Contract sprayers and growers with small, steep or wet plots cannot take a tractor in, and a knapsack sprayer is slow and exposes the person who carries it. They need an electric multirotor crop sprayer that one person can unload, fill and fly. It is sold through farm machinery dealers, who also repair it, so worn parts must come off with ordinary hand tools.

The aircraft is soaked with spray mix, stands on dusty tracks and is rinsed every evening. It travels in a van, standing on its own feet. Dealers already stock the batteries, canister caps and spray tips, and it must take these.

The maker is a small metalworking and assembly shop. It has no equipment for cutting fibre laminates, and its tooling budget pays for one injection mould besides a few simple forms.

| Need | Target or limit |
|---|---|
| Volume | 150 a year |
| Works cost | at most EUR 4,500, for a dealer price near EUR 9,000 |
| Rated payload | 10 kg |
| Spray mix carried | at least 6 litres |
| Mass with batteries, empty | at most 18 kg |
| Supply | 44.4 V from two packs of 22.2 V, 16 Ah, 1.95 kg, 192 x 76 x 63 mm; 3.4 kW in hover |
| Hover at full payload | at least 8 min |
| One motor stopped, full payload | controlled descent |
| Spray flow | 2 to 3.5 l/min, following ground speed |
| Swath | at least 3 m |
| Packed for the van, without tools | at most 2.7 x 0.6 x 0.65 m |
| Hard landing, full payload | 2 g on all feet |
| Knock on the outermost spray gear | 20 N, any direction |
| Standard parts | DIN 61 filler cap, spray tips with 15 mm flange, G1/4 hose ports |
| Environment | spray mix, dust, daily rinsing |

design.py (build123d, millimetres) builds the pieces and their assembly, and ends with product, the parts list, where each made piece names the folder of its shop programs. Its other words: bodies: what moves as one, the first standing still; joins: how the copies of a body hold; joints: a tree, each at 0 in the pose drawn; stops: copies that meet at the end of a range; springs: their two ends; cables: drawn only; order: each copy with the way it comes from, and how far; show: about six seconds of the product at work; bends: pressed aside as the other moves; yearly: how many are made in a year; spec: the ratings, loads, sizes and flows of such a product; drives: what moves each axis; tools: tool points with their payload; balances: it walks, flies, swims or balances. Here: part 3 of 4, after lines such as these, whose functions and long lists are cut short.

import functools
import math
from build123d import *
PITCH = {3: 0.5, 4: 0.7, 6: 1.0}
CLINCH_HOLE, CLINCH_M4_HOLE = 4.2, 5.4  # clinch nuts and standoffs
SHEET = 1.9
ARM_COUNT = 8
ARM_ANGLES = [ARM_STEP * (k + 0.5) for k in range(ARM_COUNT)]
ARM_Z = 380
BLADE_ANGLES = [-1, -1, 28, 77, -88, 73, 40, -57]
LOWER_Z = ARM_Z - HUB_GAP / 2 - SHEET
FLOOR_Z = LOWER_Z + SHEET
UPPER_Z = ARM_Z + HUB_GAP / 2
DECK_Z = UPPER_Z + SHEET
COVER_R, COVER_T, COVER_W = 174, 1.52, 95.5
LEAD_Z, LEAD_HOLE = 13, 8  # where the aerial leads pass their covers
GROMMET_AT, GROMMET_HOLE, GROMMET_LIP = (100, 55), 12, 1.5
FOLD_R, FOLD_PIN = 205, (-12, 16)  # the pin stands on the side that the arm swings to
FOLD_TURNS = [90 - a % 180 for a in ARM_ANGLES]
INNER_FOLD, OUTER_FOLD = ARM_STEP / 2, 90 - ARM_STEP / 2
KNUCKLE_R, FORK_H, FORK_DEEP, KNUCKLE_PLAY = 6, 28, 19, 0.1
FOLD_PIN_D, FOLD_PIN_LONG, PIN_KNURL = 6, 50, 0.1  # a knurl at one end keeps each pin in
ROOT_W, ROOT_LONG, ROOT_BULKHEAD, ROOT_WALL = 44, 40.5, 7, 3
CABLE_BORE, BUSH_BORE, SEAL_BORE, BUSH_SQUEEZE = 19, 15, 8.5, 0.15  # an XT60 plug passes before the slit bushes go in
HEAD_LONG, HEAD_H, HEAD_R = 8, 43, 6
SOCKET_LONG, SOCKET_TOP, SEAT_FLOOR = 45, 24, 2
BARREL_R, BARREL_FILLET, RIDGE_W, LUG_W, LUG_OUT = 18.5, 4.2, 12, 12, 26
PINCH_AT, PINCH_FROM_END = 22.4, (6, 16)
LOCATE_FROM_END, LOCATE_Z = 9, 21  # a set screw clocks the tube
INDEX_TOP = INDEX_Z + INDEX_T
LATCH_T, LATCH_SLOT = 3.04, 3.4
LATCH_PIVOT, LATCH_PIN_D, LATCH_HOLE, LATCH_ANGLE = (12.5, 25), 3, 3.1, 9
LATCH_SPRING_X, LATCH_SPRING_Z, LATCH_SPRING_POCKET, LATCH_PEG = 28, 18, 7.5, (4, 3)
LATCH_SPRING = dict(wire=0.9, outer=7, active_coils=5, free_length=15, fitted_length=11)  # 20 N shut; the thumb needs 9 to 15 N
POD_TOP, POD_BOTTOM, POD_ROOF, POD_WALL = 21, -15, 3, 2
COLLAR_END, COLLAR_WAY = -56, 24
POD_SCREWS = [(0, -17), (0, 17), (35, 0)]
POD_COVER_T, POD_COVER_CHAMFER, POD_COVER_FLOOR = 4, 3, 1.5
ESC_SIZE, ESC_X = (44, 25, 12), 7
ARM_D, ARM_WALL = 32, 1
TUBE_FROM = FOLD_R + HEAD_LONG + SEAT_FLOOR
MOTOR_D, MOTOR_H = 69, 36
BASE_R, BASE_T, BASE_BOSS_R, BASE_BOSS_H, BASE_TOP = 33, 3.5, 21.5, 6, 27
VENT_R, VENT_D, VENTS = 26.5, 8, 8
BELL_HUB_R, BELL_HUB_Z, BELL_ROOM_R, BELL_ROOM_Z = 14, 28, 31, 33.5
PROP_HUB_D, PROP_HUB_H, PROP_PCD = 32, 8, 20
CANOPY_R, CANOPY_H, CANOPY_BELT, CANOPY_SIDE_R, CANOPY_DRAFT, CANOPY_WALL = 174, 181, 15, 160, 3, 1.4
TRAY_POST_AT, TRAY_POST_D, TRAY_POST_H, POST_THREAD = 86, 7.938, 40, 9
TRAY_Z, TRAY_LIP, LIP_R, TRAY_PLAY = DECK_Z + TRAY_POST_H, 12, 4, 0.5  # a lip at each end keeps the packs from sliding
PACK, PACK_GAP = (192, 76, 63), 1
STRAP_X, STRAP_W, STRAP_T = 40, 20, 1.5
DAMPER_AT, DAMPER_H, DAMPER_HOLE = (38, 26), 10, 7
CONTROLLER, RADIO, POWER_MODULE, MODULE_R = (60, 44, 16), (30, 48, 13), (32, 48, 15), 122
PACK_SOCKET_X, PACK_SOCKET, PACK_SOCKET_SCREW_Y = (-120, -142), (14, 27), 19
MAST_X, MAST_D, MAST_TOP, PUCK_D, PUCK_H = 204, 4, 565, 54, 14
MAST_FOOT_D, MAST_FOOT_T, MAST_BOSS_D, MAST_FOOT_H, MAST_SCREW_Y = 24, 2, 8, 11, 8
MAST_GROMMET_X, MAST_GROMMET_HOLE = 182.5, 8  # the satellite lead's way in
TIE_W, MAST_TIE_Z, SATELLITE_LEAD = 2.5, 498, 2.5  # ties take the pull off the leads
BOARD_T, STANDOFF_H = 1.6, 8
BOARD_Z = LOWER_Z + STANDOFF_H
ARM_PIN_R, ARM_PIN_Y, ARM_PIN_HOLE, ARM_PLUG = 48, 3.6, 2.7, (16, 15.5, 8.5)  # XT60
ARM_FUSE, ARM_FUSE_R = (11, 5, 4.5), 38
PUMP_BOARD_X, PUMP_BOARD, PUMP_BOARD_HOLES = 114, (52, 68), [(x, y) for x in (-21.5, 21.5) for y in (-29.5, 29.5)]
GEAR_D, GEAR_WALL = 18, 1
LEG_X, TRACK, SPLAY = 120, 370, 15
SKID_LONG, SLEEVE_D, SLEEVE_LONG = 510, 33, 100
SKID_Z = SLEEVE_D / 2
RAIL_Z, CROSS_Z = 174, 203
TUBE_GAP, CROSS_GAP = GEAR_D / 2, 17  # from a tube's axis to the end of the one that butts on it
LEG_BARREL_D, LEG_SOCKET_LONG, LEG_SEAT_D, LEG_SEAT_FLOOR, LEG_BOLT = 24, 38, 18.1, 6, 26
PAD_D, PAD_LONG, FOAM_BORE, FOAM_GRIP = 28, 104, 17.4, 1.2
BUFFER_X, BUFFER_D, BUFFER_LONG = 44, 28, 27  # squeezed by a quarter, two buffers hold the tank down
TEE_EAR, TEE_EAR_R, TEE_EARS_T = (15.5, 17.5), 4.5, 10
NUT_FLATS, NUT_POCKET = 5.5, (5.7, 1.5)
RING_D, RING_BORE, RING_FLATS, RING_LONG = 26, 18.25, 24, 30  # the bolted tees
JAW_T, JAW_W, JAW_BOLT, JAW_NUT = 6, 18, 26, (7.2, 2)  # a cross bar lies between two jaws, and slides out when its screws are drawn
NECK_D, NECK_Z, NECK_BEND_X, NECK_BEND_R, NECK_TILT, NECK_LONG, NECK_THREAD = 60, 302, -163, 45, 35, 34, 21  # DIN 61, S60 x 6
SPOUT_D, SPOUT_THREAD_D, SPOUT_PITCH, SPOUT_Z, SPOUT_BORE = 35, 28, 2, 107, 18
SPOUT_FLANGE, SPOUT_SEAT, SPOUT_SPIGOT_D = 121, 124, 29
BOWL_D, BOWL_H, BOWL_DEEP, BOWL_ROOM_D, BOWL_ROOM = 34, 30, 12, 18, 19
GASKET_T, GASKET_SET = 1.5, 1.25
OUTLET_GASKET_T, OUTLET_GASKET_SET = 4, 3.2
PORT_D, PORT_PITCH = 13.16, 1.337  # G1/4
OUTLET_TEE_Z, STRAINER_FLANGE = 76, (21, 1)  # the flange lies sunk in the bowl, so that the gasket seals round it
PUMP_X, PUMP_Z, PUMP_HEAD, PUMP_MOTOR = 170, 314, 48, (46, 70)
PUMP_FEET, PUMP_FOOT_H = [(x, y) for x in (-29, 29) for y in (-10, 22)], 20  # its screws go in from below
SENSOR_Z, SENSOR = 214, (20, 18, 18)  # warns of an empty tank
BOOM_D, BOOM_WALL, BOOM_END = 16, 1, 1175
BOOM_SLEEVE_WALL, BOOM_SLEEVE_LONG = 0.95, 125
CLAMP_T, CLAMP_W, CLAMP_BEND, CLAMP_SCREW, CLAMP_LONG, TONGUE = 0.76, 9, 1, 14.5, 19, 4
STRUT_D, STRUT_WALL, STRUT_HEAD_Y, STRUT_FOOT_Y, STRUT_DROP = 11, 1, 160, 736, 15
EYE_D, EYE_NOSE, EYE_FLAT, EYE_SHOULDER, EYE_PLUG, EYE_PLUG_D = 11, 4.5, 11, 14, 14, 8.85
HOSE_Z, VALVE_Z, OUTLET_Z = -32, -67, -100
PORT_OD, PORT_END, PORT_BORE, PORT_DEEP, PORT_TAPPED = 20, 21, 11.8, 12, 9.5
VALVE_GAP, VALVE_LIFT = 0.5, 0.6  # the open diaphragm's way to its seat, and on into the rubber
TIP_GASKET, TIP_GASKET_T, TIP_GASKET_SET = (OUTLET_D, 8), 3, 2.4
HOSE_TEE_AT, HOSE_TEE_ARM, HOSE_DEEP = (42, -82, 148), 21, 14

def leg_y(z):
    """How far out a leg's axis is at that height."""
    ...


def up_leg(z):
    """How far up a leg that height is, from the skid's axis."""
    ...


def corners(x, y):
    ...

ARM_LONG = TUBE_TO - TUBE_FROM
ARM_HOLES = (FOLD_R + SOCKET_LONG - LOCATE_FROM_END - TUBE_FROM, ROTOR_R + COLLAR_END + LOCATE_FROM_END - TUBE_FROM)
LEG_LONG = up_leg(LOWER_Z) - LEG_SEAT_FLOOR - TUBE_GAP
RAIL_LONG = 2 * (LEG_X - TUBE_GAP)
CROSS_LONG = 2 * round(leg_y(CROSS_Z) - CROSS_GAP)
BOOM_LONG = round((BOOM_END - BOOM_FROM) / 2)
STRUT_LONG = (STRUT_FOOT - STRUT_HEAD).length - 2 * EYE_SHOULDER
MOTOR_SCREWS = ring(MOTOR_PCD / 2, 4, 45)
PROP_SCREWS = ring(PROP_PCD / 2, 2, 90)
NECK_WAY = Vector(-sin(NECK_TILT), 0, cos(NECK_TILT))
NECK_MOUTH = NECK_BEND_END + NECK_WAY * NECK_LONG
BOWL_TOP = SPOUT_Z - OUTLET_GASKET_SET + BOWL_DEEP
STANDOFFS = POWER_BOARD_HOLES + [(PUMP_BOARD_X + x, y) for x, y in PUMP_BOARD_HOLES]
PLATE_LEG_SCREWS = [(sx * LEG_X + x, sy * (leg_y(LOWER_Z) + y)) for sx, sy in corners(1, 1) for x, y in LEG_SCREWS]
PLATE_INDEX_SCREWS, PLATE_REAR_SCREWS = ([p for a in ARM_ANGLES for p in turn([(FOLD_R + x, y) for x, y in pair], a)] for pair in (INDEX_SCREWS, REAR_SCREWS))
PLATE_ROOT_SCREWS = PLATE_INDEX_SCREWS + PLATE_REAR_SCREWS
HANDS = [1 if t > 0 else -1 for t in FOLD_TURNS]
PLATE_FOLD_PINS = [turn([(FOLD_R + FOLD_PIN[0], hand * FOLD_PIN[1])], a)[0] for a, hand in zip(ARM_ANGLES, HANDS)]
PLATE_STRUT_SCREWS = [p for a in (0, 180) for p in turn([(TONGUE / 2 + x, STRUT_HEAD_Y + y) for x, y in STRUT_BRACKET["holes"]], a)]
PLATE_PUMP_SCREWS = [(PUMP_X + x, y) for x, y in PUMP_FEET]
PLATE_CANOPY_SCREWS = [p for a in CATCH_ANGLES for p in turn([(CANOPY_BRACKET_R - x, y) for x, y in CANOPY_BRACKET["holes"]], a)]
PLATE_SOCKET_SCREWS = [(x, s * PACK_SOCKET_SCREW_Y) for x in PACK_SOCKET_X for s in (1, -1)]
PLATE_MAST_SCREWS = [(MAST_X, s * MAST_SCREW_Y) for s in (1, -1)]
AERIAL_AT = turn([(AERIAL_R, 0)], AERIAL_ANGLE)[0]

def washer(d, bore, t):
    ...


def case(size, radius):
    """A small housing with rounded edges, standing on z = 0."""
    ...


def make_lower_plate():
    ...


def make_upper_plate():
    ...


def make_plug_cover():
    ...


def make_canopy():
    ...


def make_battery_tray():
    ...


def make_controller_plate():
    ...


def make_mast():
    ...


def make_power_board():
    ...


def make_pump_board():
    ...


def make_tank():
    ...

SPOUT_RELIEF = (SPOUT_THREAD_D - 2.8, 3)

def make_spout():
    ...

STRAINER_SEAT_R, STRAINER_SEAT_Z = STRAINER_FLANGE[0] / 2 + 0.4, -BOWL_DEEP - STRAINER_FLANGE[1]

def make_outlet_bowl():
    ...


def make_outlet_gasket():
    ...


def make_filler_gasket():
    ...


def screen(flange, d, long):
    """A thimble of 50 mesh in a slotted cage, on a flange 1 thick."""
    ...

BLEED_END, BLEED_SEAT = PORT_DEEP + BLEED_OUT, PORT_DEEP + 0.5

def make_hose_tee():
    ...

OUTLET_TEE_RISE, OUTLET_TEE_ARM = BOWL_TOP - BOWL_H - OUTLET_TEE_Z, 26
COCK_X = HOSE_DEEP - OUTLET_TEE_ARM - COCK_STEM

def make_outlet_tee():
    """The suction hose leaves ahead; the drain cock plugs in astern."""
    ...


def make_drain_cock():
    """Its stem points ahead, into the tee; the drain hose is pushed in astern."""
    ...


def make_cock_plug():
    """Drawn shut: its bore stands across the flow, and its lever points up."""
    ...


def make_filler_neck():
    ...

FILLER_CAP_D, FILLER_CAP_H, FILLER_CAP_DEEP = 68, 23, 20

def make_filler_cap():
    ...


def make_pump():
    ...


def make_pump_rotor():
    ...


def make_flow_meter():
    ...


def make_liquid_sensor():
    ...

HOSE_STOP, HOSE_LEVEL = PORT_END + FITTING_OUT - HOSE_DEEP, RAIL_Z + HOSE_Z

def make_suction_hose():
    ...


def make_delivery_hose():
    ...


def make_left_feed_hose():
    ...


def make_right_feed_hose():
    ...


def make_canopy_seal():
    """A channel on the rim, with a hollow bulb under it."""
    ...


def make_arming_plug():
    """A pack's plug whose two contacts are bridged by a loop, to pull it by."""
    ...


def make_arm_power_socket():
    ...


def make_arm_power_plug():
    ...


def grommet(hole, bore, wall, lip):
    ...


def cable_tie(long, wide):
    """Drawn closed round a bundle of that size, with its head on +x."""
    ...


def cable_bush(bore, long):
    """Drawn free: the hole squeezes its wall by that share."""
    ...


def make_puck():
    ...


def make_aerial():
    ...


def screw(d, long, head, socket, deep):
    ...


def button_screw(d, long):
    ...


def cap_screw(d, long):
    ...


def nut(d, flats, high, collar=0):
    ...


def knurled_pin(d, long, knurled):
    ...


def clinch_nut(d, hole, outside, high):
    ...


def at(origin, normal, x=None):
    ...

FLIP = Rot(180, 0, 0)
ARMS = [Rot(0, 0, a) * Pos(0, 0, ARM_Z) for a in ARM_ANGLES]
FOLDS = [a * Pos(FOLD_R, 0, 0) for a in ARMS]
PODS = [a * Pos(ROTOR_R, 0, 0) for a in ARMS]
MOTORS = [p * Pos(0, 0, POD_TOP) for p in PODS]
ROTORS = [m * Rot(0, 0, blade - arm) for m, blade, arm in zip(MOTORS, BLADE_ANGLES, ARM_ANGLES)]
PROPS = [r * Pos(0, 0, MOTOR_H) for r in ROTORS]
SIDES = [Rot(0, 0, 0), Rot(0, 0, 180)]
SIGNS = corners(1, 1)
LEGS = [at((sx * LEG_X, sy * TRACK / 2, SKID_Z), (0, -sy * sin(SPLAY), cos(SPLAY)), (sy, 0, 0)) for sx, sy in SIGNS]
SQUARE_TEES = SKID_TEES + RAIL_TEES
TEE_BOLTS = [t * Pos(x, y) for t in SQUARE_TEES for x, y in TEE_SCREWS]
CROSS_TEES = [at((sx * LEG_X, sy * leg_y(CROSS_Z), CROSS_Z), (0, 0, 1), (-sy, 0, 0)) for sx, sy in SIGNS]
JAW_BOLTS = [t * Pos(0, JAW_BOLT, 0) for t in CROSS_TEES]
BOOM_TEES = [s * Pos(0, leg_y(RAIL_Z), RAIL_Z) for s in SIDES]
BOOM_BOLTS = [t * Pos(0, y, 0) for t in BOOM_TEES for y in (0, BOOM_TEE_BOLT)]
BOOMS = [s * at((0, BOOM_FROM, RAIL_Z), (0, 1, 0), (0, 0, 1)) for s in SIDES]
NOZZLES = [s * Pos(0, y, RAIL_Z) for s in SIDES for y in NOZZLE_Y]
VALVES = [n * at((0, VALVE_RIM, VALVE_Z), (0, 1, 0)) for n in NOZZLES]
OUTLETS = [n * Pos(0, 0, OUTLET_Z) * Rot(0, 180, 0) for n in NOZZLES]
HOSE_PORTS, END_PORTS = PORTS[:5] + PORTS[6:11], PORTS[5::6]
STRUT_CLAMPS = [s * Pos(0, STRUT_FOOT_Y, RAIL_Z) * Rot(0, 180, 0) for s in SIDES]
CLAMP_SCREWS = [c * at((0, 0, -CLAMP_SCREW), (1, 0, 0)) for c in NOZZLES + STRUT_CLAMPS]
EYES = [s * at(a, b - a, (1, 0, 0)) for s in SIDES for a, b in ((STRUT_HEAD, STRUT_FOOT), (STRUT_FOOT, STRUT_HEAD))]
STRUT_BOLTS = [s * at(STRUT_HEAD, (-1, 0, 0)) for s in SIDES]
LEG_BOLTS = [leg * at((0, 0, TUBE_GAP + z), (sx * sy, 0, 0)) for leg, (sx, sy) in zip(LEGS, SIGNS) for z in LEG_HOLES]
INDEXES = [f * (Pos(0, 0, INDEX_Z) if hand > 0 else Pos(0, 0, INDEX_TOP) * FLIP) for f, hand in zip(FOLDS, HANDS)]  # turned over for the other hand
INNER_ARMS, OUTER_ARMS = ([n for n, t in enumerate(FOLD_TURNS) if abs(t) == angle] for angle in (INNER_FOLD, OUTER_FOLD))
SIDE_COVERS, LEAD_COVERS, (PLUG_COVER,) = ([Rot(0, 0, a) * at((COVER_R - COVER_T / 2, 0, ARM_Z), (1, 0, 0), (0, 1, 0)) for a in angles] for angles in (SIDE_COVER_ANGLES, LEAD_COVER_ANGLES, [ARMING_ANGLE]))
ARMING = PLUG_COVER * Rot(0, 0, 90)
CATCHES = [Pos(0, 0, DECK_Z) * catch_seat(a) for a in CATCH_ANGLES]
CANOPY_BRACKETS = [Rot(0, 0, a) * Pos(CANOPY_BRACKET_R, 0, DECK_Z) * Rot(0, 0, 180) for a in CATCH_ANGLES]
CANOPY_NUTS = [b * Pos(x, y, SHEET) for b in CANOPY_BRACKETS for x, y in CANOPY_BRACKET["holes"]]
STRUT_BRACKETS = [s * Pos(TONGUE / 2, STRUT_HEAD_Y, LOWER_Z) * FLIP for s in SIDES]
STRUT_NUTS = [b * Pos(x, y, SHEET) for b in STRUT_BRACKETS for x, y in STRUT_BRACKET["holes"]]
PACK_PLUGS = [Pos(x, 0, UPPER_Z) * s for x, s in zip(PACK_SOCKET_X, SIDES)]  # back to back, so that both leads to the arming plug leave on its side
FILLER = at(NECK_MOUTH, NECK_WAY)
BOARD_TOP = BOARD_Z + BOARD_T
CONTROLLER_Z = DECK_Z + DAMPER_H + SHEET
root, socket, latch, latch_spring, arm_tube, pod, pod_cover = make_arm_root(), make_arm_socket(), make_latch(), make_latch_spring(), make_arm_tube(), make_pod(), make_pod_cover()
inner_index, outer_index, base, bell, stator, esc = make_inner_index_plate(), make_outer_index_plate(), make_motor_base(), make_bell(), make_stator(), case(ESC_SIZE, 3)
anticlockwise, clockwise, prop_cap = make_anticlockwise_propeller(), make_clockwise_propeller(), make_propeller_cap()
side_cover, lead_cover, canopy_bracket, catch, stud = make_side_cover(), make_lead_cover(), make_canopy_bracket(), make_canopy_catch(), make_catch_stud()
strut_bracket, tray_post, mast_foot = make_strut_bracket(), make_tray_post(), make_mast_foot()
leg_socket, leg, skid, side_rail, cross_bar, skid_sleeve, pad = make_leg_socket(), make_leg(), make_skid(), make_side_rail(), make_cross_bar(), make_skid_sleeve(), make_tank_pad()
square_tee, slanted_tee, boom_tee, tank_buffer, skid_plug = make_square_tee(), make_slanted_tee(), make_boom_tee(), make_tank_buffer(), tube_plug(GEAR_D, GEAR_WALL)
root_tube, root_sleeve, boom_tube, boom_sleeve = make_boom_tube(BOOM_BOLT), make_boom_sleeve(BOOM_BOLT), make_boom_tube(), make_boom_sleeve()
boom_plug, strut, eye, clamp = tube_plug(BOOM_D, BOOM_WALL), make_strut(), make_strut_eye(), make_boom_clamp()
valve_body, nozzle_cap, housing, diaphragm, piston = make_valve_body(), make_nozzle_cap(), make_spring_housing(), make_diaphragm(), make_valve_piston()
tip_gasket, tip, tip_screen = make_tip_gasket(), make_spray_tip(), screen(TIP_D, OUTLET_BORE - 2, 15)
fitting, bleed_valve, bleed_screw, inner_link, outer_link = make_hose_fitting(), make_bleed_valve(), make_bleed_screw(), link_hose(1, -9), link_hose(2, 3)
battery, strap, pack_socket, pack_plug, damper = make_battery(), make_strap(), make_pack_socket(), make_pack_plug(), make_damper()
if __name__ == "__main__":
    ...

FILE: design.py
    power_socket, power_plug, arm_fuse, standoff = make_arm_power_socket(), make_arm_power_plug(), case(ARM_FUSE, 1), washer(CLINCH_HOLE, 3, STANDOFF_H)
    fold_bush, root_seal = cable_bush(BUSH_BORE, HEAD_LONG + SEAT_FLOOR), cable_bush(SEAL_BORE, ROOT_BULKHEAD)
    motor_grommet, cover_grommet = grommet(VENT_D, 6.2, POD_ROOF + BASE_T, 0.7), grommet(LEAD_HOLE, SATELLITE_LEAD, COVER_T, 1.4)
    fold_pin, latch_pin, set_screw = knurled_pin(FOLD_PIN_D, FOLD_PIN_LONG, 8), knurled_pin(LATCH_PIN_D, RIDGE_W, 4), screw(3, 6, [], 1.5, 2)
    lock_nut, bracket_nut, pump_nut = nut(3, NUT_FLATS, 2.4, 4), clinch_nut(3, CLINCH_HOLE, 6.3, 1.5), clinch_nut(4, CLINCH_M4_HOLE, 7.9, 2)
    assembly = Compound(children=[
        Pos(0, 0, LOWER_Z) * make_lower_plate(),  # Lower plate-1
        Pos(0, 0, UPPER_Z) * make_upper_plate(),  # Upper plate-1
        *[c * side_cover for c in SIDE_COVERS],  # Side cover
        *[c * lead_cover for c in LEAD_COVERS],  # Lead cover
        *[c * Pos(0, LEAD_Z, 0) * cover_grommet for c in LEAD_COVERS],  # Cover grommet
        PLUG_COVER * make_plug_cover(),  # Plug cover-1
        ARMING * pack_socket,  # Arming socket-1
        *[ARMING * Pos(0, s * PACK_SOCKET_SCREW_Y, COVER_T) * button_screw(3, 8) for s in (1, -1)],  # Arming screw
        ARMING * Pos(0, 0, 11) * make_arming_plug(),  # Arming plug-1
        *[f * root for f in FOLDS],  # Arm root
        *[Pos(x, y, LOWER_Z) * FLIP * button_screw(3, 8) for x, y in PLATE_ROOT_SCREWS],  # Lower root screw
        *[Pos(x, y, DECK_Z) * button_screw(3, 8) for x, y in PLATE_REAR_SCREWS],  # Upper root screw
        *[INDEXES[n] * inner_index for n in INNER_ARMS],  # Inner index plate
        *[INDEXES[n] * outer_index for n in OUTER_ARMS],  # Outer index plate
        *[Pos(x, y, ARM_Z + INDEX_TOP) * button_screw(3, 10) for x, y in PLATE_INDEX_SCREWS],  # Index screw
        Pos(0, 0, DECK_Z) * make_canopy(),  # Canopy-1
        *[b * canopy_bracket for b in CANOPY_BRACKETS],  # Canopy bracket
        *[n * bracket_nut for n in CANOPY_NUTS],  # Canopy bracket nut
        *[Pos(x, y, UPPER_Z) * FLIP * button_screw(3, 6) for x, y in PLATE_CANOPY_SCREWS],  # Bracket screw
        Pos(0, 0, DECK_Z) * make_canopy_seal(),  # Canopy seal-1
        *[c * catch for c in CATCHES],  # Canopy catch
        *[c * stud for c in CATCHES],  # Catch stud
        *[Pos(x, y, DECK_Z) * tray_post for x, y in corners(TRAY_POST_AT, TRAY_POST_AT)],  # Tray post
        *[Pos(x, y, UPPER_Z) * FLIP * button_screw(4, 8) for x, y in corners(TRAY_POST_AT, TRAY_POST_AT)],  # Post screw
        Pos(0, 0, TRAY_Z) * make_battery_tray(),  # Battery tray-1
        *[Pos(x, y, TRAY_Z + SHEET) * button_screw(4, 8) for x, y in corners(TRAY_POST_AT, TRAY_POST_AT)],  # Tray screw
        *[Pos(0, s * (PACK[1] + PACK_GAP) / 2, TRAY_Z + SHEET) * battery for s in (1, -1)],  # Battery
        *[Pos(s * STRAP_X, 0, TRAY_Z) * strap for s in (1, -1)],  # Battery strap
        *[p * pack_socket for p in PACK_PLUGS],  # Battery socket
        *[Pos(x, y, DECK_Z) * button_screw(3, 8) for x, y in PLATE_SOCKET_SCREWS],  # Socket screw
        *[p * Pos(0, 0, 11) * pack_plug for p in PACK_PLUGS],  # Battery plug
        *[Pos(x, y, DECK_Z) * damper for x, y in corners(*DAMPER_AT)],  # Damper
        Pos(0, 0, DECK_Z + DAMPER_H) * make_controller_plate(),  # Controller plate-1
        Pos(0, 0, CONTROLLER_Z) * case(CONTROLLER, 4),  # Flight controller-1
        Pos(0, MODULE_R, DECK_Z) * case(RADIO, 3),  # Radio-1
        Pos(0, -MODULE_R, DECK_Z) * case(POWER_MODULE, 3),  # Power module-1
        *[place * mast_foot for place in (Pos(MAST_X, 0, DECK_Z), Pos(MAST_X, 0, MAST_TOP) * FLIP)],  # Mast foot
        Pos(MAST_X, 0, DECK_Z + 0.5) * make_mast(),  # Mast-1
        *[Pos(x, y, DECK_Z + MAST_FOOT_T) * button_screw(3, 10) for x, y in PLATE_MAST_SCREWS],  # Mast screw
        *[Pos(x, y, UPPER_Z) * FLIP * lock_nut for x, y in PLATE_MAST_SCREWS],  # Mast nut
        Pos(MAST_X, 0, MAST_TOP) * make_puck(),  # Satellite antenna-1
        *[Pos(x, y, MAST_TOP - MAST_FOOT_T) * FLIP * button_screw(3, 8) for x, y in PLATE_MAST_SCREWS],  # Antenna screw
        Pos(MAST_GROMMET_X, 0, UPPER_Z) * grommet(MAST_GROMMET_HOLE, 5, SHEET, 1.4),  # Mast grommet-1
        Pos(MAST_X + SATELLITE_LEAD / 2, 0, MAST_TIE_Z) * Rot(0, 0, 180) * cable_tie(MAST_D + SATELLITE_LEAD, MAST_D),  # Mast tie-1
        Pos(*AERIAL_AT, LOWER_Z) * make_aerial(),  # Whip aerial-1
        Pos(*AERIAL_AT, FLOOR_Z) * nut(6, 10, 3),  # Aerial nut-1
        Pos(*GROMMET_AT, LOWER_Z) * grommet(GROMMET_HOLE, 8, SHEET, GROMMET_LIP),  # Grommet-1
        Pos(*GROMMET_AT, FLOOR_Z + GROMMET_LIP) * Rot(0, 0, 180) * cable_tie(7.2, 7.2),  # Lead tie-1
        *[Pos(x, y, LOWER_Z) * standoff for x, y in STANDOFFS],  # Standoff
        Pos(0, 0, BOARD_Z) * make_power_board(),  # Power board-1
        Pos(PUMP_BOARD_X, 0, BOARD_Z) * make_pump_board(),  # Pump board-1
        *[Pos(x, y, BOARD_TOP) * button_screw(3, 6) for x, y in STANDOFFS],  # Board screw
        *[Rot(0, 0, a) * Pos(ARM_PIN_R + 2, 0, BOARD_TOP) * power_socket for a in ARM_ANGLES],  # Arm power socket
        *[Rot(0, 0, a) * Pos(ARM_PIN_R + 2 + ARM_PLUG[0], 0, BOARD_TOP) * power_plug for a in ARM_ANGLES],  # Arm power plug
        *[Rot(0, 0, a) * Pos(ARM_FUSE_R, 0, BOARD_TOP) * arm_fuse for a in ARM_ANGLES],  # Arm fuse
        *[f * socket for f in FOLDS],  # Arm socket
        *[f * at((HEAD_LONG + SEAT_FLOOR, 0, 0), (1, 0, 0)) * fold_bush for f in FOLDS],  # Fold bush
        *[f * at((-FORK_DEEP, 0, 0), (1, 0, 0)) * root_seal for f in FOLDS],  # Root seal
        *[Pos(x, y, ARM_Z + INDEX_TOP - FOLD_PIN_LONG) * fold_pin for x, y in PLATE_FOLD_PINS],  # Fold pin
        *[f * Pos(0, LATCH_T / 2, 0) * Rot(90, 0, 0) * latch for f in FOLDS],  # Latch
        *[f * at((LATCH_PIVOT[0], -hand * RIDGE_W / 2, LATCH_PIVOT[1]), (0, hand, 0)) * latch_pin for f, hand in zip(FOLDS, HANDS)],  # Latch pin
        *[f * Pos(LATCH_SPRING_X, 0, LATCH_SPRING_Z) * latch_spring for f in FOLDS],  # Latch spring
        *[f * at((SOCKET_LONG - x, LUG_W / 2, -PINCH_AT), (0, 1, 0)) * cap_screw(3, 12) for f in FOLDS for x in PINCH_FROM_END],  # Socket pinch screw
        *[a * at((TUBE_FROM, 0, 0), (1, 0, 0), (0, 1, 0)) * arm_tube for a in ARMS],  # Arm tube
        *[a * Pos(TUBE_FROM + x, 0, LOCATE_Z) * set_screw for a in ARMS for x in ARM_HOLES],  # Locating screw
        *[p * pod for p in PODS],  # Pod
        *[p * Pos(COLLAR_END + x, PINCH_AT, LUG_W / 2) * cap_screw(3, 12) for p in PODS for x in PINCH_FROM_END],  # Pod pinch screw
        *[p * Pos(0, 0, POD_BOTTOM) * pod_cover for p in PODS],  # Pod cover
        *[p * Pos(x, y, POD_BOTTOM - POD_COVER_T) * FLIP * button_screw(3, 10) for p in PODS for x, y in POD_SCREWS],  # Cover screw
        *[p * Pos(ESC_X, 0, POD_BOTTOM - POD_COVER_T + POD_COVER_FLOOR) * esc for p in PODS],  # Speed controller
        *[m * base for m in MOTORS],  # Motor base

        *[m * Pos(x, y, -POD_ROOF) * FLIP * cap_screw(4, 8) for m in MOTORS for x, y in MOTOR_SCREWS],  # Motor screw
        *[m * Pos(VENT_R, 0, -POD_ROOF) * motor_grommet for m in MOTORS],  # Motor grommet
        *[m * stator for m in MOTORS],  # Stator
        *[r * bell for r in ROTORS],  # Bell
        *[p * anticlockwise for p in PROPS[0::2]],  # Anticlockwise propeller
        *[p * clockwise for p in PROPS[1::2]],  # Clockwise propeller
        *[p * Pos(0, 0, PROP_HUB_H) * prop_cap for p in PROPS],  # Propeller cap
        *[p * Pos(x, y, PROP_HUB_H + SHEET) * button_screw(3, 16) for p in PROPS for x, y in PROP_SCREWS],  # Propeller screw
        *[at((sx * LEG_X, sy * leg_y(LOWER_Z), LOWER_Z), (0, 0, 1), (sy, 0, 0)) * leg_socket for sx, sy in SIGNS],  # Leg socket
        *[Pos(x, y, FLOOR_Z) * cap_screw(4, 8) for x, y in PLATE_LEG_SCREWS],  # Leg socket screw
        *[place * Pos(0, 0, TUBE_GAP) * leg for place in LEGS],  # Leg
        *[b * Pos(0, 0, LEG_BARREL_D / 2) * cap_screw(3, 30) for b in LEG_BOLTS],  # Leg bolt
        *[b * Pos(0, 0, -LEG_BARREL_D / 2) * FLIP * lock_nut for b in LEG_BOLTS],  # Leg nut
        *[place * Pos(0, 0, up_leg(LOWER_Z) - LEG_SOCKET_LONG - PAD_LONG) * pad for place in LEGS],  # Tank pad
        *[s * at((LEG_X, -PAD_LONG / 2, CROSS_Z), (0, 1, 0)) * pad for s in SIDES],  # Tank pad
        *[Pos(s * BUFFER_X, 0, LOWER_Z - BUFFER_LONG) * tank_buffer for s in (1, -1)],  # Tank buffer
        *[s * at((LEG_X, -CROSS_LONG / 2, CROSS_Z), (0, 1, 0), (0, 0, 1)) * cross_bar for s in SIDES],  # Cross bar
        *[b * Pos(0, 0, -RING_BORE / 2 - JAW_T) * FLIP * cap_screw(4, 35) for b in JAW_BOLTS],  # Cross bar screw
        *[b * Pos(0, 0, RING_BORE / 2 + JAW_T - JAW_NUT[1]) * nut(4, 7, 3.2, 5) for b in JAW_BOLTS],  # Cross bar nut
        *[s * at((-RAIL_LONG / 2, leg_y(RAIL_Z), RAIL_Z), (1, 0, 0), (0, 0, 1)) * side_rail for s in SIDES],  # Side rail
        *[s * at((-SKID_LONG / 2, TRACK / 2, SKID_Z), (1, 0, 0)) * skid for s in SIDES],  # Skid
        *[at((sx * SKID_LONG / 2, sy * TRACK / 2, SKID_Z), (-sx, 0, 0)) * skid_sleeve for sx, sy in SIGNS],  # Skid sleeve
        *[at((sx * SKID_LONG / 2, sy * TRACK / 2, SKID_Z), (sx, 0, 0)) * skid_plug for sx, sy in SIGNS],  # Skid plug
        *[t * square_tee for t in SQUARE_TEES],  # Square tee
        *[t * slanted_tee for t in CROSS_TEES],  # Slanted tee
        *[b * Pos(0, 0, TEE_EARS_T / 2) * cap_screw(3, 16) for b in TEE_BOLTS],  # Tee screw
        *[b * Pos(0, 0, -TEE_EARS_T / 2) * FLIP * lock_nut for b in TEE_BOLTS],  # Tee nut
        *[t * boom_tee for t in BOOM_TEES],  # Boom tee
        *[b * Pos(0, 0, RING_FLATS / 2) * cap_screw(3, 30) for b in BOOM_BOLTS],  # Boom bolt
        *[b * Pos(0, 0, -RING_FLATS / 2) * FLIP * lock_nut for b in BOOM_BOLTS],  # Boom nut
        Location() * make_tank(),  # Tank-1
        Location() * make_spout(),  # Spout-1
        FILLER * make_filler_neck(),  # Filler neck-1
        FILLER * Pos(0, 0, GASKET_SET - FILLER_CAP_DEEP) * make_filler_cap(),  # Filler cap-1
        FILLER * Pos(0, 0, GASKET_SET - GASKET_T) * make_filler_gasket(),  # Filler gasket-1
        Pos(0, 0, BOWL_TOP) * make_outlet_bowl(),  # Outlet bowl-1
        Pos(0, 0, SPOUT_Z - OUTLET_GASKET_SET) * make_outlet_gasket(),  # Outlet gasket-1
        Pos(0, 0, BOWL_TOP + STRAINER_SEAT_Z) * screen(STRAINER_FLANGE[0], 15, 32),  # Strainer-1
        Pos(0, 0, OUTLET_TEE_Z) * make_outlet_tee(),  # Outlet tee-1
        Pos(COCK_X, 0, OUTLET_TEE_Z) * make_drain_cock(),  # Drain cock-1
        Pos(COCK_X, 0, OUTLET_TEE_Z) * make_cock_plug(),  # Cock plug-1
        Pos(PUMP_X, 0, SENSOR_Z) * make_liquid_sensor(),  # Liquid sensor-1
        Pos(PUMP_X, 0, PUMP_Z) * make_pump(),  # Pump-1
        Pos(PUMP_X, 0, PUMP_Z) * make_pump_rotor(),  # Pump rotor-1
        *[Pos(x, y, FLOOR_Z) * pump_nut for x, y in PLATE_PUMP_SCREWS],  # Pump nut
        *[Pos(x, y, LOWER_Z - PUMP_FOOT_H) * FLIP * button_screw(4, 25) for x, y in PLATE_PUMP_SCREWS],  # Pump screw
        Pos(PUMP_X, 0, PUMP_Z - PUMP_HEAD / 2) * make_flow_meter(),  # Flow meter-1
        Pos(HOSE_TEE_AT) * make_hose_tee(),  # Hose tee-1
        Location() * make_suction_hose(),  # Suction hose-1
        Location() * make_delivery_hose(),  # Delivery hose-1
        Location() * make_left_feed_hose(),  # Left feed hose-1
        Location() * make_right_feed_hose(),  # Right feed hose-1
        *[n * Pos(0, HOSE_STOP, HOSE_Z) * inner_link for n in NOZZLES[0::3]],  # Inner link hose
        *[n * Pos(0, HOSE_STOP, HOSE_Z) * outer_link for n in NOZZLES[1::3]],  # Outer link hose
        *[b * root_tube for b in BOOMS],  # Root tube
        *[b * root_sleeve for b in BOOMS],  # Root sleeve
        *[b * Pos(0, 0, BOOM_LONG) * boom_tube for b in BOOMS],  # Boom tube
        *[b * Pos(0, 0, BOOM_LONG - BOOM_SLEEVE_LONG / 2) * boom_sleeve for b in BOOMS],  # Boom sleeve
        *[b * Pos(0, 0, 2 * BOOM_LONG) * boom_plug for b in BOOMS],  # Boom plug
        *[b * strut_bracket for b in STRUT_BRACKETS],  # Strut bracket
        *[n * bracket_nut for n in STRUT_NUTS],  # Strut bracket nut
        *[Pos(x, y, FLOOR_Z) * button_screw(3, 6) for x, y in PLATE_STRUT_SCREWS],  # Strut bracket screw
        *[e * Pos(0, 0, EYE_SHOULDER) * strut for e in EYES[0::2]],  # Strut
        *[e * eye for e in EYES],  # Strut eye
        *[b * Pos(0, 0, TONGUE / 2) * cap_screw(3, 12) for b in STRUT_BOLTS],  # Strut bolt
        *[b * Pos(0, 0, -TONGUE / 2 - SHEET) * FLIP * lock_nut for b in STRUT_BOLTS],  # Strut nut
        *[n * clamp for n in NOZZLES],  # Nozzle clamp
        *[c * clamp for c in STRUT_CLAMPS],  # Strut clamp
        *[c * Pos(0, 0, TONGUE / 2 + CLAMP_T) * cap_screw(3, 12) for c in CLAMP_SCREWS],  # Clamp screw
        *[c * Pos(0, 0, -TONGUE / 2 - CLAMP_T) * FLIP * lock_nut for c in CLAMP_SCREWS],  # Clamp nut
        *[n * valve_body for n in NOZZLES],  # Valve body
        *[v * diaphragm for v in VALVES],  # Diaphragm
        *[v * piston for v in VALVES],  # Valve piston
        *[v * housing for v in VALVES],  # Spring housing
        *[p * fitting for p in HOSE_PORTS],  # Hose fitting
        *[p * bleed_valve for p in END_PORTS],  # Bleed valve
        *[p * bleed_screw for p in END_PORTS],  # Bleed screw
        *[n * Pos(0, 0, OUTLET_Z) * tip_screen for n in NOZZLES],  # Tip screen
        *[o * nozzle_cap for o in OUTLETS],  # Nozzle cap
        *[o * Pos(0, 0, TIP_GASKET_SET - TIP_GASKET_T) * tip_gasket for o in OUTLETS],  # Tip gasket
        *[o * Pos(0, 0, TIP_GASKET_SET) * tip for o in OUTLETS],  # Spray tip
    ])


# The product
K = range(1, ARM_COUNT + 1)
NOZZLE_K = range(1, len(NOZZLES) + 1)


def all_of(name, count):
    return [f"{name}-{n + 1}" for n in range(count)]


def set_of(name, k, count):
    """The k-th set of so many copies."""
    return [f"{name}-{(k - 1) * count + n + 1}" for n in range(count)]


def point(place, *local):
    return [round(v, 3) for v in (place * Pos(*local)).position]


def way(place, *local):
    return [round(v, 5) for v in (place * Pos(*local)).position - place.position]


def made(folder, material, finish, **more):
    return {"folder": folder, "material": material, "finish": finish, **more}


def bought(name, material, finish, grams, **more):
    return {"bought": name, "material": material, "finish": finish, "grams": grams, **more}


def carbon_tube(use, d, wall, long, finish="#222326 plastic"):
    """Sold cut to length, and drilled if need be; the laminate weighs 1.55 g/cm3."""
    return bought(f"roll-wrapped carbon tube {d} x {d - 2 * wall:g}, {long:.0f} long, for the {use}", "carbon fibre", finish, round(math.pi * (d - wall) * wall * long * 1.55e-3, 1))


def thread(male, d, pitch, start, end):
    return {"male": male, "d": d, "pitch": pitch, "from": list(start), "to": list(end)}


ALU, BLACK, BRIGHT, CARBON = "aluminium 6061-T6", "#1b1b1d anodised aluminium", "aluminium", "#222326 anodised aluminium"
STAINLESS, NYLON = "stainless steel 304", "PA6-GF30"
# Screws that have no lock nut carry a nylon locking patch to DIN 267-28
SCREWS = {
    "ISO7380 M3x6": ["Bracket screw", "Board screw", "Strut bracket screw"],
    "ISO7380 M3x8": ["Lower root screw", "Upper root screw", "Socket screw", "Arming screw", "Antenna screw"],
    "ISO7380 M3x10": ["Index screw", "Mast screw", "Cover screw"],
    "ISO7380 M3x16": ["Propeller screw"],
    "ISO7380 M4x8": ["Post screw", "Tray screw"],
    "ISO7380 M4x25": ["Pump screw"],
    "ISO4762 M3x12": ["Socket pinch screw", "Pod pinch screw", "Strut bolt", "Clamp screw"],
    "ISO4762 M3x16": ["Tee screw"],
    "ISO4762 M3x30": ["Leg bolt", "Boom bolt"],
    "ISO4762 M4x8": ["Motor screw", "Leg socket screw"],
    "ISO4762 M4x35": ["Cross bar screw"],
    "ISO4026 M3x6": ["Locating screw"],
    "ISO10511 M3": ["Mast nut", "Leg nut", "Tee nut", "Boom nut", "Strut nut", "Clamp nut"],
    "ISO10511 M4": ["Cross bar nut"],
    "ISO4035 M6": ["Aerial nut"],
    "CLINCH M3": ["Canopy bracket nut", "Strut bracket nut"],
    "CLINCH M4": ["Pump nut"],
}
OUTRUNNER = "brushless outrunner motor 6215, balanced, sealed bearings, 24 slots 28 poles, 170 KV, 44.4 V 1200 W"
PROPELLER = "balanced carbon laminate propeller 20.5 x 7, {}"
PUMP = "DC motor 48 V 45 W with diaphragm pump head, 3.5 l/min, bypass at 5 bar, valves and rubber feet"
NOZZLE_BODY = "anti-drip nozzle body with sprung diaphragm valve, opens at 0.7 bar, 20 bar, two G1/4 ports, quarter-turn outlet"
COCK = "plug cock with 12 mm stem and push-in for 12 mm hose, acetal"
CATCH, BLEED = "snap-in quarter-turn wing catch with detent, for a 10 mm hole in a 1.5 mm panel", "air bleed valve G1/4 with seal and captive thumb screw"
POWER_SOCKET = bought("panel socket with two 7 mm bullet contacts, 150 A, 250 A peak", "PA6", "black plastic", 24, threads=[thread(False, 3, PITCH[3], (0, s * PACK_SOCKET_SCREW_Y, 0), (0, s * PACK_SOCKET_SCREW_Y, -7)) for s in (1, -1)])
IN_PORT = thread(True, PORT_D, PORT_PITCH, (0, 0, 5), (0, 0, PORT_DEEP))
PU_HOSE = dict(material="TPU", finish="white plastic", flexible=True)
PIECES = {
    "Lower plate": made("lower_plate", ALU, CARBON),
    "Upper plate": made("upper_plate", ALU, CARBON),
    "Side cover": made("side_cover", "ABS", "black plastic"),
    "Lead cover": made("lead_cover", "ABS", "black plastic"),
    "Plug cover": made("plug_cover", ALU, BLACK),
    "Arm root": made("arm_root", ALU, BLACK),
    "Canopy": made("canopy", "ASA", "#d8352a plastic"),
    "Canopy bracket": made("canopy_bracket", "aluminium 5052-H32", BLACK),
    "Tray post": made("tray_post", ALU, BRIGHT),
    "Battery tray": made("battery_tray", "aluminium 5052-H32", CARBON),
    "Controller plate": made("controller_plate", ALU, CARBON),
    "Mast foot": made("mast_foot", ALU, BLACK),
    "Power board": made("power_board", "FR4", "green"),
    "Pump board": made("pump_board", "FR4", "green"),
    "Arm socket": made("arm_socket", ALU, "#c9cbce anodised aluminium"),
    "Inner index plate": made("inner_index_plate", "stainless steel 420", "blackened stainless steel"),
    "Outer index plate": made("outer_index_plate", "stainless steel 420", "blackened stainless steel"),
    "Latch": made("latch", "stainless steel 420", "stainless steel"),
    "Latch spring": made("latch_spring", STAINLESS, "stainless steel"),
    "Pod": made("pod", ALU, BLACK),
    "Pod cover": made("pod_cover", ALU, BLACK),
    "Propeller cap": made("propeller_cap", ALU, BLACK),
    "Leg socket": made("leg_socket", ALU, BLACK),
    "Tank pad": made("tank_pad", "foam", "black foam"),
    "Tank buffer": made("tank_buffer", "foam", "black foam"),
    "Skid sleeve": made("skid_sleeve", "foam", "#b5251f foam"),
    "Square tee": made("square_tee", NYLON, "black plastic"),
    "Slanted tee": made("slanted_tee", "PA12", "black plastic"),
    "Boom tee": made("boom_tee", "PA12", "black plastic"),
    "Tank": made("tank", "HDPE", "white plastic"),
    "Spout": made("spout", "HDPE", "white plastic", threads=[thread(True, SPOUT_THREAD_D, SPOUT_PITCH, (0, 0, SPOUT_Z), (0, 0, SPOUT_FLANGE - SPOUT_RELIEF[1]))]),
    "Filler gasket": made("filler_gasket", "rubber FKM", "black rubber"),
    "Outlet bowl": made("outlet_bowl", "acetal (POM)", "light grey plastic", threads=[thread(False, SPOUT_THREAD_D, SPOUT_PITCH, (0, 0, 0), (0, 0, -BOWL_DEEP))]),
    "Outlet gasket": made("outlet_gasket", "rubber FKM", "black rubber"),
    "Strut eye": made("strut_eye", ALU, BLACK),
    "Strut bracket": made("strut_bracket", "aluminium 5052-H32", BLACK),
    "Nozzle clamp": made("nozzle_clamp", STAINLESS, "stainless steel", flexible=True),
    "Strut clamp": made("strut_clamp", STAINLESS, "blackened steel", flexible=True),
    **{name: {"bought": size, "material": STAINLESS, "finish": "blackened stainless steel"} for size, names in SCREWS.items() for name in names},
    "Standoff": {"bought": "STANDOFF M3x8"},
    "Arm tube": carbon_tube("arm", ARM_D, ARM_WALL, ARM_LONG, "#85888e plastic"),
    "Leg": carbon_tube("leg", GEAR_D, GEAR_WALL, LEG_LONG),
    "Skid": carbon_tube("skid", GEAR_D, GEAR_WALL, SKID_LONG),
    "Side rail": carbon_tube("side rail", GEAR_D, GEAR_WALL, RAIL_LONG),
    "Cross bar": carbon_tube("cross bar", GEAR_D, GEAR_WALL, CROSS_LONG),
    "Root tube": carbon_tube("inner boom", BOOM_D, BOOM_WALL, BOOM_LONG),
    "Boom tube": carbon_tube("outer boom", BOOM_D, BOOM_WALL, BOOM_LONG),
    "Root sleeve": carbon_tube("boom's root", GEAR_D, BOOM_SLEEVE_WALL, BOOM_SLEEVE_LONG),
    "Boom sleeve": carbon_tube("boom's splice", GEAR_D, BOOM_SLEEVE_WALL, BOOM_SLEEVE_LONG),
    "Strut": carbon_tube("strut", STRUT_D, STRUT_WALL, STRUT_LONG),
    "Fold pin": bought("hardened knurled pin 6 x 50, straight knurl 8 long", "stainless steel 420", "stainless steel", 11),
    "Latch pin": bought("knurled pin 3 x 12, straight knurl 4 long", STAINLESS, "stainless steel", 0.7),
    "Mast": bought("pultruded carbon rod 4 x 160", "carbon fibre", "black plastic", 3.1),
    "Motor base": bought(OUTRUNNER, "aluminium", BLACK, 50, threads=[thread(False, 4, PITCH[4], (x, y, 0), (x, y, BASE_BOSS_H)) for x, y in MOTOR_SCREWS]),
    "Stator": bought(OUTRUNNER, "copper", "copper", 185),
    "Bell": bought(OUTRUNNER, "aluminium", BLACK, 135, threads=[thread(False, 3, PITCH[3], (x, y, MOTOR_H), (x, y, BELL_HUB_Z)) for x, y in PROP_SCREWS]),
    "Anticlockwise propeller": bought(PROPELLER.format("anticlockwise"), "carbon fibre", "#2a2b2e plastic", 52),
    "Clockwise propeller": bought(PROPELLER.format("clockwise"), "carbon fibre", "#2a2b2e plastic", 52),
    "Speed controller": bought("potted brushless speed controller 12S 40 A, field-oriented, aluminium case, bullet sockets, sleeved leads 800 long", "aluminium", "dark grey paint", 82),  # the potted case 30, the 14 AWG pair 44, signal lead and sleeve 8
    "Battery": bought("lithium polymer pack 6S 22.2 V 16 Ah 15C with 150 A time-lag fuse, protection and thermistor", "plastic", "#2f4f8f plastic", 1950),
    "Battery strap": bought("hook-and-loop battery strap 20 x 500", "fabric", "black fabric", 9, flexible=True),
    "Battery socket": POWER_SOCKET,
    "Arming socket": POWER_SOCKET,
    "Arming plug": bought("anti-spark arming plug with pull loop, two bridged 7 mm bullet contacts, 150 A, 250 A peak", "PA6", "red plastic", 28),
    "Canopy seal": bought("sponge EPDM edge seal with a hollow 4 mm bulb, for a 1.5 mm panel, joined to a ring of 350", "foam", "black rubber", 12, flexible=True),
    "Canopy catch": bought(CATCH, "PA6", "black plastic", 1.5),
    "Catch stud": bought(CATCH, STAINLESS, "blackened stainless steel", 6),
    "Battery plug": bought("anti-spark plug with two 7 mm bullet contacts, 150 A, 250 A peak", "PA6", "black plastic", 20),
    "Arm power socket": bought("XT60PW board socket, 30 A, 60 A peak", "PA6", "yellow plastic", 4),
    "Arm power plug": bought("XT60 plug, 30 A, 60 A peak", "PA6", "yellow plastic", 4),
    "Arm fuse": bought("surface-mount power fuse 40 A, 75 V DC", "plastic", "white plastic", 0.6),
    "Damper": bought("silicone damping ball for 7 mm holes", "silicone", "#3a6fd0 rubber", 1.4, flexible=True),
    "Flight controller": bought("flight controller 5 V 3 W with gyroscopes, accelerometers and barometer, 8 motor outputs", "aluminium", "dark grey paint", 70),
    "Radio": bought("radio receiver and telemetry link 5 V 1 W", "ABS", "black plastic", 20),
    "Power module": bought("power module 60 V to 5 V 3 A with voltage sensor and fuse", "aluminium", "dark grey paint", 35),
    "Satellite antenna": bought("satellite receiver and compass 5 V 0.5 W", "ABS", "black plastic", 38, threads=[thread(False, 3, PITCH[3], (0, s * MAST_SCREW_Y, 0), (0, s * MAST_SCREW_Y, 8)) for s in (1, -1)]),
    "Whip aerial": bought("whip aerial 900 MHz with M6 bulkhead stud", "TPE", "black plastic", 14, threads=[thread(True, 6, PITCH[6], (0, 0, 0), (0, 0, 9))]),
    "Grommet": bought("rubber grommet for a 12 mm hole, 12 x 8, 2 mm panel", "rubber", "black rubber", 0.65, flexible=True),
    "Mast grommet": bought("slim rubber grommet for an 8 mm hole, 5 mm bore, 2 mm wall", "rubber", "black rubber", 0.35, flexible=True),
    "Mast tie": bought("nylon cable tie 2.5 wide, on the mast", "PA6", "black plastic", 0.15, flexible=True),
    "Lead tie": bought("nylon cable tie 2.5 wide, on three leads", "PA6", "black plastic", 0.15, flexible=True),
    "Fold bush": bought("slit rubber cable bush for a 19 mm hole, 15 mm bore", "rubber", "black rubber", 1.5, flexible=True),
    "Root seal": bought("slit rubber sealing bush for a 19 mm hole and an 8.5 mm cable", "rubber", "black rubber", 2.4, flexible=True),
    "Cover grommet": bought("slit sealing grommet for an 8 mm hole and a 2.5 mm lead, 1.5 mm panel", "rubber", "black rubber", 0.35, flexible=True),
    "Motor grommet": bought("rubber grommet for an 8 mm hole, 6 mm bore, 6.5 mm wall", "rubber", "black rubber", 0.25, flexible=True),
    "Filler neck": bought("spin-weld tank neck DIN 61", "HDPE", "white plastic", 24, threads=[thread(True, NECK_D, 6, (0, 0, 0), (0, 0, -NECK_THREAD))]),
    "Filler cap": bought("vented canister cap DIN 61", "HDPE", "#27357e plastic", 23, threads=[thread(False, NECK_D, 6, (0, 0, 0), (0, 0, FILLER_CAP_DEEP))]),
    "Strainer": bought("suction strainer 15 x 32, 50 mesh", "stainless steel 316", "stainless steel", 4),
    "Outlet tee": bought("push-in branch tee G1/4 with seal, two 12 mm hoses, acetal", "acetal (POM)", "light grey plastic", 15, threads=[thread(True, PORT_D, PORT_PITCH, (0, 0, OUTLET_TEE_RISE), (0, 0, OUTLET_TEE_RISE + 8))]),
    "Drain cock": bought(COCK, "acetal (POM)", "light grey plastic", 13),
    "Cock plug": bought(COCK, "acetal (POM)", "#b5251f plastic", 8),
    "Liquid sensor": bought("capacitive liquid sensor 5 V with clip for 12 mm hose", "ABS", "black plastic", 6),
    "Pump": bought(PUMP, "PP", "black plastic", 250, threads=[thread(False, PORT_D, PORT_PITCH, (0, 0, -PUMP_HEAD / 2), (0, 0, 9 - PUMP_HEAD / 2))]),
    "Pump rotor": bought(PUMP, "steel", "steel", 110),
    "Flow meter": bought("turbine flow meter 5 V, 0.3 to 6 l/min, G1/4 with seal and 12 mm push-in", "acetal (POM)", "black plastic", 26, threads=[thread(True, PORT_D, PORT_PITCH, (0, 0, 0), (0, 0, 8))]),
    "Hose tee": bought("push-in tee, 8 mm hose, acetal", "acetal (POM)", "black plastic", 11),
    "Suction hose": {"bought": "polyurethane hose 12 x 8, suction length", "grams": 21, **PU_HOSE},
    "Delivery hose": {"bought": "polyurethane hose 8 x 5, delivery length", "grams": 13, **PU_HOSE},
    "Left feed hose": {"bought": "polyurethane hose 8 x 5, left feed length", "grams": 17, **PU_HOSE},
    "Right feed hose": {"bought": "polyurethane hose 8 x 5, right feed length", "grams": 15, **PU_HOSE},
    "Inner link hose": {"bought": "polyurethane hose 8 x 5, inner link length", "grams": 14, **PU_HOSE},
    "Outer link hose": {"bought": "polyurethane hose 8 x 5, outer link length", "grams": 14, **PU_HOSE},
    "Boom plug": bought("ribbed end plug for 16 mm tube", "LDPE", "black plastic", 0.9, flexible=True),
    "Skid plug": bought("ribbed end plug for 18 mm tube", "LDPE", "black plastic", 1.1, flexible=True),
    "Hose fitting": bought("push-in fitting G1/4, 8 mm hose, with seal, collet and hexagon socket", "acetal (POM)", "dark grey plastic", 3.5, threads=[IN_PORT]),
    "Bleed valve": bought(BLEED, "acetal (POM)", "black plastic", 3, threads=[IN_PORT, thread(False, 6, PITCH[6], (0, 0, BLEED_END), (0, 0, BLEED_SEAT + 2))]),
    "Bleed screw": bought(BLEED, "acetal (POM)", "black plastic", 1, threads=[thread(True, 6, PITCH[6], (0, 0, BLEED_SEAT + 2.5), (0, 0, BLEED_END + 0.5))]),
    "Valve body": bought(NOZZLE_BODY, NYLON, "black plastic", 36, threads=[thread(False, PORT_D, PORT_PITCH, (0, s * PORT_END, HOSE_Z), (0, s * (PORT_END - PORT_TAPPED), HOSE_Z)) for s in (1, -1)]),
    "Spring housing": bought(NOZZLE_BODY, "PP", "#b5251f plastic", 3),
    "Diaphragm": bought(NOZZLE_BODY, "rubber FKM", "black rubber", 0.7),
    "Valve piston": bought(NOZZLE_BODY, "acetal (POM)", "white plastic", 0.7),
    "Nozzle cap": bought("quarter-turn nozzle cap with detent, keyed for a flat fan tip", "acetal (POM)", "black plastic", 8),
    "Tip gasket": bought("seat gasket for a quarter-turn nozzle cap", "rubber FKM", "black rubber", 1.3),
    "Tip screen": bought("nozzle screen, 50 mesh, 15 mm flange", "PP", "blue plastic", 0.6),
    "Spray tip": bought("flat fan spray tip 110 deg, size 015, 0.59 l/min at 3 bar, 15 mm flange", "acetal (POM)", "light grey plastic", 1.3),
}

INDEX_OF = {n + 1: f"{name} index plate-{copy}" for name, arms in (("Inner", INNER_ARMS), ("Outer", OUTER_ARMS)) for copy, n in enumerate(arms, 1)}
IN_LINE = {k: (arm - blade + 90) % 180 - 90 for k, arm, blade in zip(K, ARM_ANGLES, BLADE_ANGLES)}  # the turn that lays a propeller along its arm


def before_fold(k, hand):
    """The latch is pressed and the blades lie along the arm; an outer arm follows the inner one beside it."""
    first = {f"latch {k}": LATCH_ANGLE, f"rotor {k}": IN_LINE[k]}
    return first if k - 1 in INNER_ARMS else {**first, f"rotor {k + hand}": IN_LINE[k + hand], f"fold {k + hand}": INNER_FOLD}


BODIES, JOINTS, JOINS, STOPS, SPRINGS, DRIVES = {"frame": []}, [], [], [], [], []
for k, fold, motor, hand, swing in zip(K, FOLDS, MOTORS, HANDS, map(abs, FOLD_TURNS)):
    propeller_name = f"{'Anticlockwise' if k % 2 else 'Clockwise'} propeller-{(k + 1) // 2}"
    BODIES[f"arm {k}"] = [f"{n}-{k}" for n in ("Arm socket", "Fold bush", "Latch pin", "Latch spring", "Arm tube", "Pod", "Pod cover", "Speed controller", "Motor base", "Motor grommet", "Stator")] + [
        c for n, count in (("Socket pinch screw", 2), ("Locating screw", 2), ("Pod pinch screw", 2), ("Cover screw", 3), ("Motor screw", 4)) for c in set_of(n, k, count)]
    BODIES[f"latch {k}"] = [f"Latch-{k}"]
    BODIES[f"rotor {k}"] = [f"Bell-{k}", f"Propeller cap-{k}", propeller_name, *set_of("Propeller screw", k, 2)]
    JOINTS += [
        {"name": f"fold {k}", "type": "hinge", "on": "frame", "moves": f"arm {k}", "at": point(fold, FOLD_PIN[0], hand * FOLD_PIN[1], 0), "axis": [0, 0, hand], "range": [0, swing],
         "after": before_fold(k, hand), "holds_by": [f"Latch-{k}", INDEX_OF[k]]},
        {"name": f"latch {k}", "type": "hinge", "on": f"arm {k}", "moves": f"latch {k}", "at": point(fold, LATCH_PIVOT[0], 0, LATCH_PIVOT[1]), "axis": way(fold, 0, 1, 0), "range": [0, LATCH_ANGLE]},
        {"name": f"rotor {k}", "type": "hinge", "on": f"arm {k}", "moves": f"rotor {k}", "at": point(motor, 0, 0, BASE_TOP / 2), "axis": [0, 0, 1]}]
    STOPS += [{"joint": f"fold {k}", "at": 0, "between": [f"Arm socket-{k}", f"Arm root-{k}"]}, {"joint": f"fold {k}", "at": swing, "between": [f"Arm socket-{k}", INDEX_OF[k]]},
              {"joint": f"latch {k}", "at": 0, "between": [f"Latch-{k}", INDEX_OF[k]]}, {"joint": f"latch {k}", "at": LATCH_ANGLE, "between": [f"Latch-{k}", f"Arm socket-{k}"]}]
    SPRINGS += [{"copy": f"Latch spring-{k}", "from": [f"arm {k}", point(fold, LATCH_SPRING_X, 0, LATCH_SPRING_Z)], "to": [f"latch {k}", point(fold, LATCH_SPRING_X, 0, LATCH_SPRING_Z + LATCH_SPRING["fitted_length"])]}]
    # 170 KV gives 0.056 N m an ampere: 16 A for good, 29 A peak. Loaded hover takes 0.7 N m at 4800 rpm; 6400 rpm takes 1.3 N m and lifts 57 N
    DRIVES += [{"joint": f"rotor {k}", "by": [f"Stator-{k}", f"Bell-{k}"], "rated": 0.9, "peak": 1.6, "speed": 6400 * 6}]
    # plugs are held by their sprung contacts
    JOINS += [[f"Fold pin-{k}", f"Arm root-{k}", "press"], [f"Latch pin-{k}", f"Arm socket-{k}", "press"], [f"Arm tube-{k}", f"Arm socket-{k}", "clamp"], [f"Arm tube-{k}", f"Pod-{k}", "clamp"],
              [f"Speed controller-{k}", f"Pod cover-{k}", "glue"], [f"Arm power socket-{k}", "Power board-1", "solder"], [f"Arm fuse-{k}", "Power board-1", "solder"], [f"Arm power plug-{k}", f"Arm power socket-{k}", "press"],
              [f"Root seal-{k}", f"Arm root-{k}", "press"], [f"Fold bush-{k}", f"Arm socket-{k}", "press"], [f"Motor grommet-{k}", f"Motor base-{k}", "snap"]]

CATCH_K = range(1, len(CATCHES) + 1)
BODIES["canopy"] = ["Canopy-1", "Canopy seal-1", *all_of("Canopy catch", len(CATCHES))]
JOINTS += [{"name": "canopy", "type": "slide", "on": "frame", "moves": "canopy", "at": [0, 0, DECK_Z], "axis": [0, 0, 1], "range": [0, CANOPY_H], "comes_out": True,
            "after": {f"catch {k}": 90 for k in CATCH_K}, "holds_by": "hand"}]  # shut, the catches lock it; unlocked, it is lifted off by hand
STOPS += [{"joint": "canopy", "at": 0, "between": ["Canopy seal-1", "Upper plate-1"]}]
JOINS += [["Canopy seal-1", "Canopy-1", "glue"]]
for k, seat in zip(CATCH_K, CATCHES):
    BODIES[f"catch {k}"] = [f"Catch stud-{k}"]
    JOINTS += [{"name": f"catch {k}", "type": "hinge", "on": "canopy", "moves": f"catch {k}", "at": point(seat, 0, 0, 0), "axis": way(seat, 0, 0, 1), "holds_by": [f"Catch stud-{k}", f"Canopy catch-{k}"]}]
    JOINS += [[f"Canopy catch-{k}", "Canopy-1", "snap"]]

BODIES["drain"] = ["Cock plug-1"]
JOINTS += [{"name": "drain", "type": "hinge", "on": "frame", "moves": "drain", "at": [COCK_X, 0, OUTLET_TEE_Z], "axis": [0, 1, 0], "holds_by": ["Cock plug-1", "Drain cock-1"]}]
BODIES["pump rotor"], BODIES["filler cap"] = ["Pump rotor-1"], ["Filler cap-1"]
JOINTS += [{"name": "pump", "type": "hinge", "on": "frame", "moves": "pump rotor", "at": [PUMP_X, 55, PUMP_Z], "axis": [0, 1, 0]},
           {"name": "filler cap", "type": "screw", "on": "frame", "moves": "filler cap", "at": list(NECK_MOUTH), "axis": list(NECK_WAY), "pitch": 6, "range": [0, 1200], "comes_out": True, "holds_by": ["Filler cap-1", "Filler gasket-1"]}]
# 0.09 N m an ampere: 1 A rated, 2.2 A peak. At 2.9 bar, where the six tips pass all 3.5 l/min, it takes 0.07 N m
DRIVES += [{"joint": "pump", "by": ["Pump-1", "Pump rotor-1"], "rated": 0.09, "peak": 0.2, "speed": 3500 * 6}]
for k, valve in zip(NOZZLE_K, VALVES):  # drawn open, as the pump's pressure holds them; the diaphragm's rim stays clamped, and only its middle moves
    BODIES[f"valve {k}"] = [f"Valve piston-{k}", f"Diaphragm-{k}"]
    JOINTS += [{"name": f"valve {k}", "type": "slide", "on": "frame", "moves": f"valve {k}", "at": point(valve, 0, 0, 0), "axis": way(valve, 0, 0, -1), "range": [0, VALVE_LIFT], "holds_by": "load"}]
    JOINS += [[f"Diaphragm-{k}", f"Valve piston-{k}", "press"], [f"Nozzle clamp-{k}", f"{'Root' if k % 3 == 1 else 'Boom'} tube-{(k + 2) // 3}", "clamp"]]
for n, port in enumerate(END_PORTS, 1):  # opened by a turn, they let the air out while the pump primes
    BODIES[f"bleed {n}"] = [f"Bleed screw-{n}"]
    JOINTS += [{"name": f"bleed {n}", "type": "screw", "on": "frame", "moves": f"bleed {n}", "at": point(port, 0, 0, BLEED_END), "axis": way(port, 0, 0, 1), "pitch": PITCH[6], "range": [0, 360], "holds_by": [f"Bleed screw-{n}", f"Bleed valve-{n}"]}]

SKID_OF, CROSS_OF = ([1 if s[i] > 0 else 2 for s in SIGNS] for i in (1, 0))
TEE_TUBES = [(f"Skid-{SKID_OF[n]}", f"Leg-{n + 1}") for n in range(4)] + [(f"Leg-{n + 1}", f"Side rail-{SKID_OF[n]}") for n in range(4)]
TEE_NAMES = all_of("Square tee", len(SQUARE_TEES))
HOSE_ENDS = {"Suction hose-1": ["Outlet tee-1", "Flow meter-1"], "Delivery hose-1": ["Pump-1", "Hose tee-1"], "Left feed hose-1": ["Hose tee-1", "Hose fitting-1"], "Right feed hose-1": ["Hose tee-1", "Hose fitting-6"],
             **{f"{name} link hose-{n + 1}": [f"Hose fitting-{5 * n + first}", f"Hose fitting-{5 * n + first + 1}"] for name, first in (("Inner", 2), ("Outer", 4)) for n in range(2)}}
JOINS += [[tee, held, "clamp"] for tee, tubes in zip(TEE_NAMES, TEE_TUBES) for held in tubes]
JOINS += [[line, end, "press"] for line, ends in HOSE_ENDS.items() for end in ends]  # a toothed collet holds each hose, and an O-ring seals it
JOINS += [[c, "Lower plate-1", "press"] for c in all_of("Standoff", len(STANDOFFS)) + all_of("Pump nut", 4)] + [[c, plate, "snap"] for c in all_of("Damper", 4) for plate in ("Upper plate-1", "Controller plate-1")]
JOINS += [[f"Tank pad-{n}", f"Leg-{n}", "press"] for n in range(1, 5)] + [[f"Skid {end}-{n + 1}", f"Skid-{SKID_OF[n]}", "press"] for n in range(4) for end in ("sleeve", "plug")]
JOINS += [[c, f"{name}-{n // 2 + 1}", "press"] for name, seats in (("Canopy bracket", CANOPY_NUTS), ("Strut bracket", STRUT_NUTS)) for n, c in enumerate(all_of(f"{name} nut", len(seats)))]
# flight controller, radio and power module sit on adhesive foam tape
JOINS += [["Grommet-1", "Lower plate-1", "snap"], ["Mast grommet-1", "Upper plate-1", "snap"], ["Mast tie-1", "Mast-1", "tie"], ["Flight controller-1", "Controller plate-1", "glue"], ["Radio-1", "Upper plate-1", "glue"], ["Power module-1", "Upper plate-1", "glue"],
          ["Arming plug-1", "Arming socket-1", "press"], ["Liquid sensor-1", "Suction hose-1", "clamp"], ["Spout-1", "Tank-1", "weld"], ["Filler neck-1", "Tank-1", "weld"],
          ["Drain cock-1", "Outlet tee-1", "press"]]
for n in (1, 2):  # the straps close by hook and loop
    JOINS += [[f"Tank pad-{n + 4}", f"Cross bar-{n}", "press"], ["Mast-1", f"Mast foot-{n}", "glue"], [f"Battery plug-{n}", f"Battery socket-{n}", "press"],
              *[[f"Battery strap-{n}", pack, "tie"] for pack in all_of("Battery", 2)], [f"Boom plug-{n}", f"Boom tube-{n}", "press"], [f"Tank buffer-{n}", "Lower plate-1", "glue"],
              [f"Cover grommet-{n}", f"Lead cover-{n}", "snap"], [f"Root sleeve-{n}", f"Root tube-{n}", "glue"], *[[f"Boom sleeve-{n}", f"{name} tube-{n}", "glue"] for name in ("Root", "Boom")],
              *[[c, f"Strut-{n}", "glue"] for c in set_of("Strut eye", n, 2)], [f"Strut clamp-{n}", f"Boom tube-{n}", "clamp"]]


# Order of assembly
UP, DOWN = [0, 0, 1], [0, 0, -1]


def put(copies, direction=None, travel=30, **more):
    step = {"put": [copies] if isinstance(copies, str) else list(copies), **more}
    return {**step, "from": list(direction), "travel": travel} if direction else step


def group(name, steps, direction=None, travel=30, **more):
    return [{"group": name, "steps": steps}, put(f"@{name}", direction, travel, **more)]
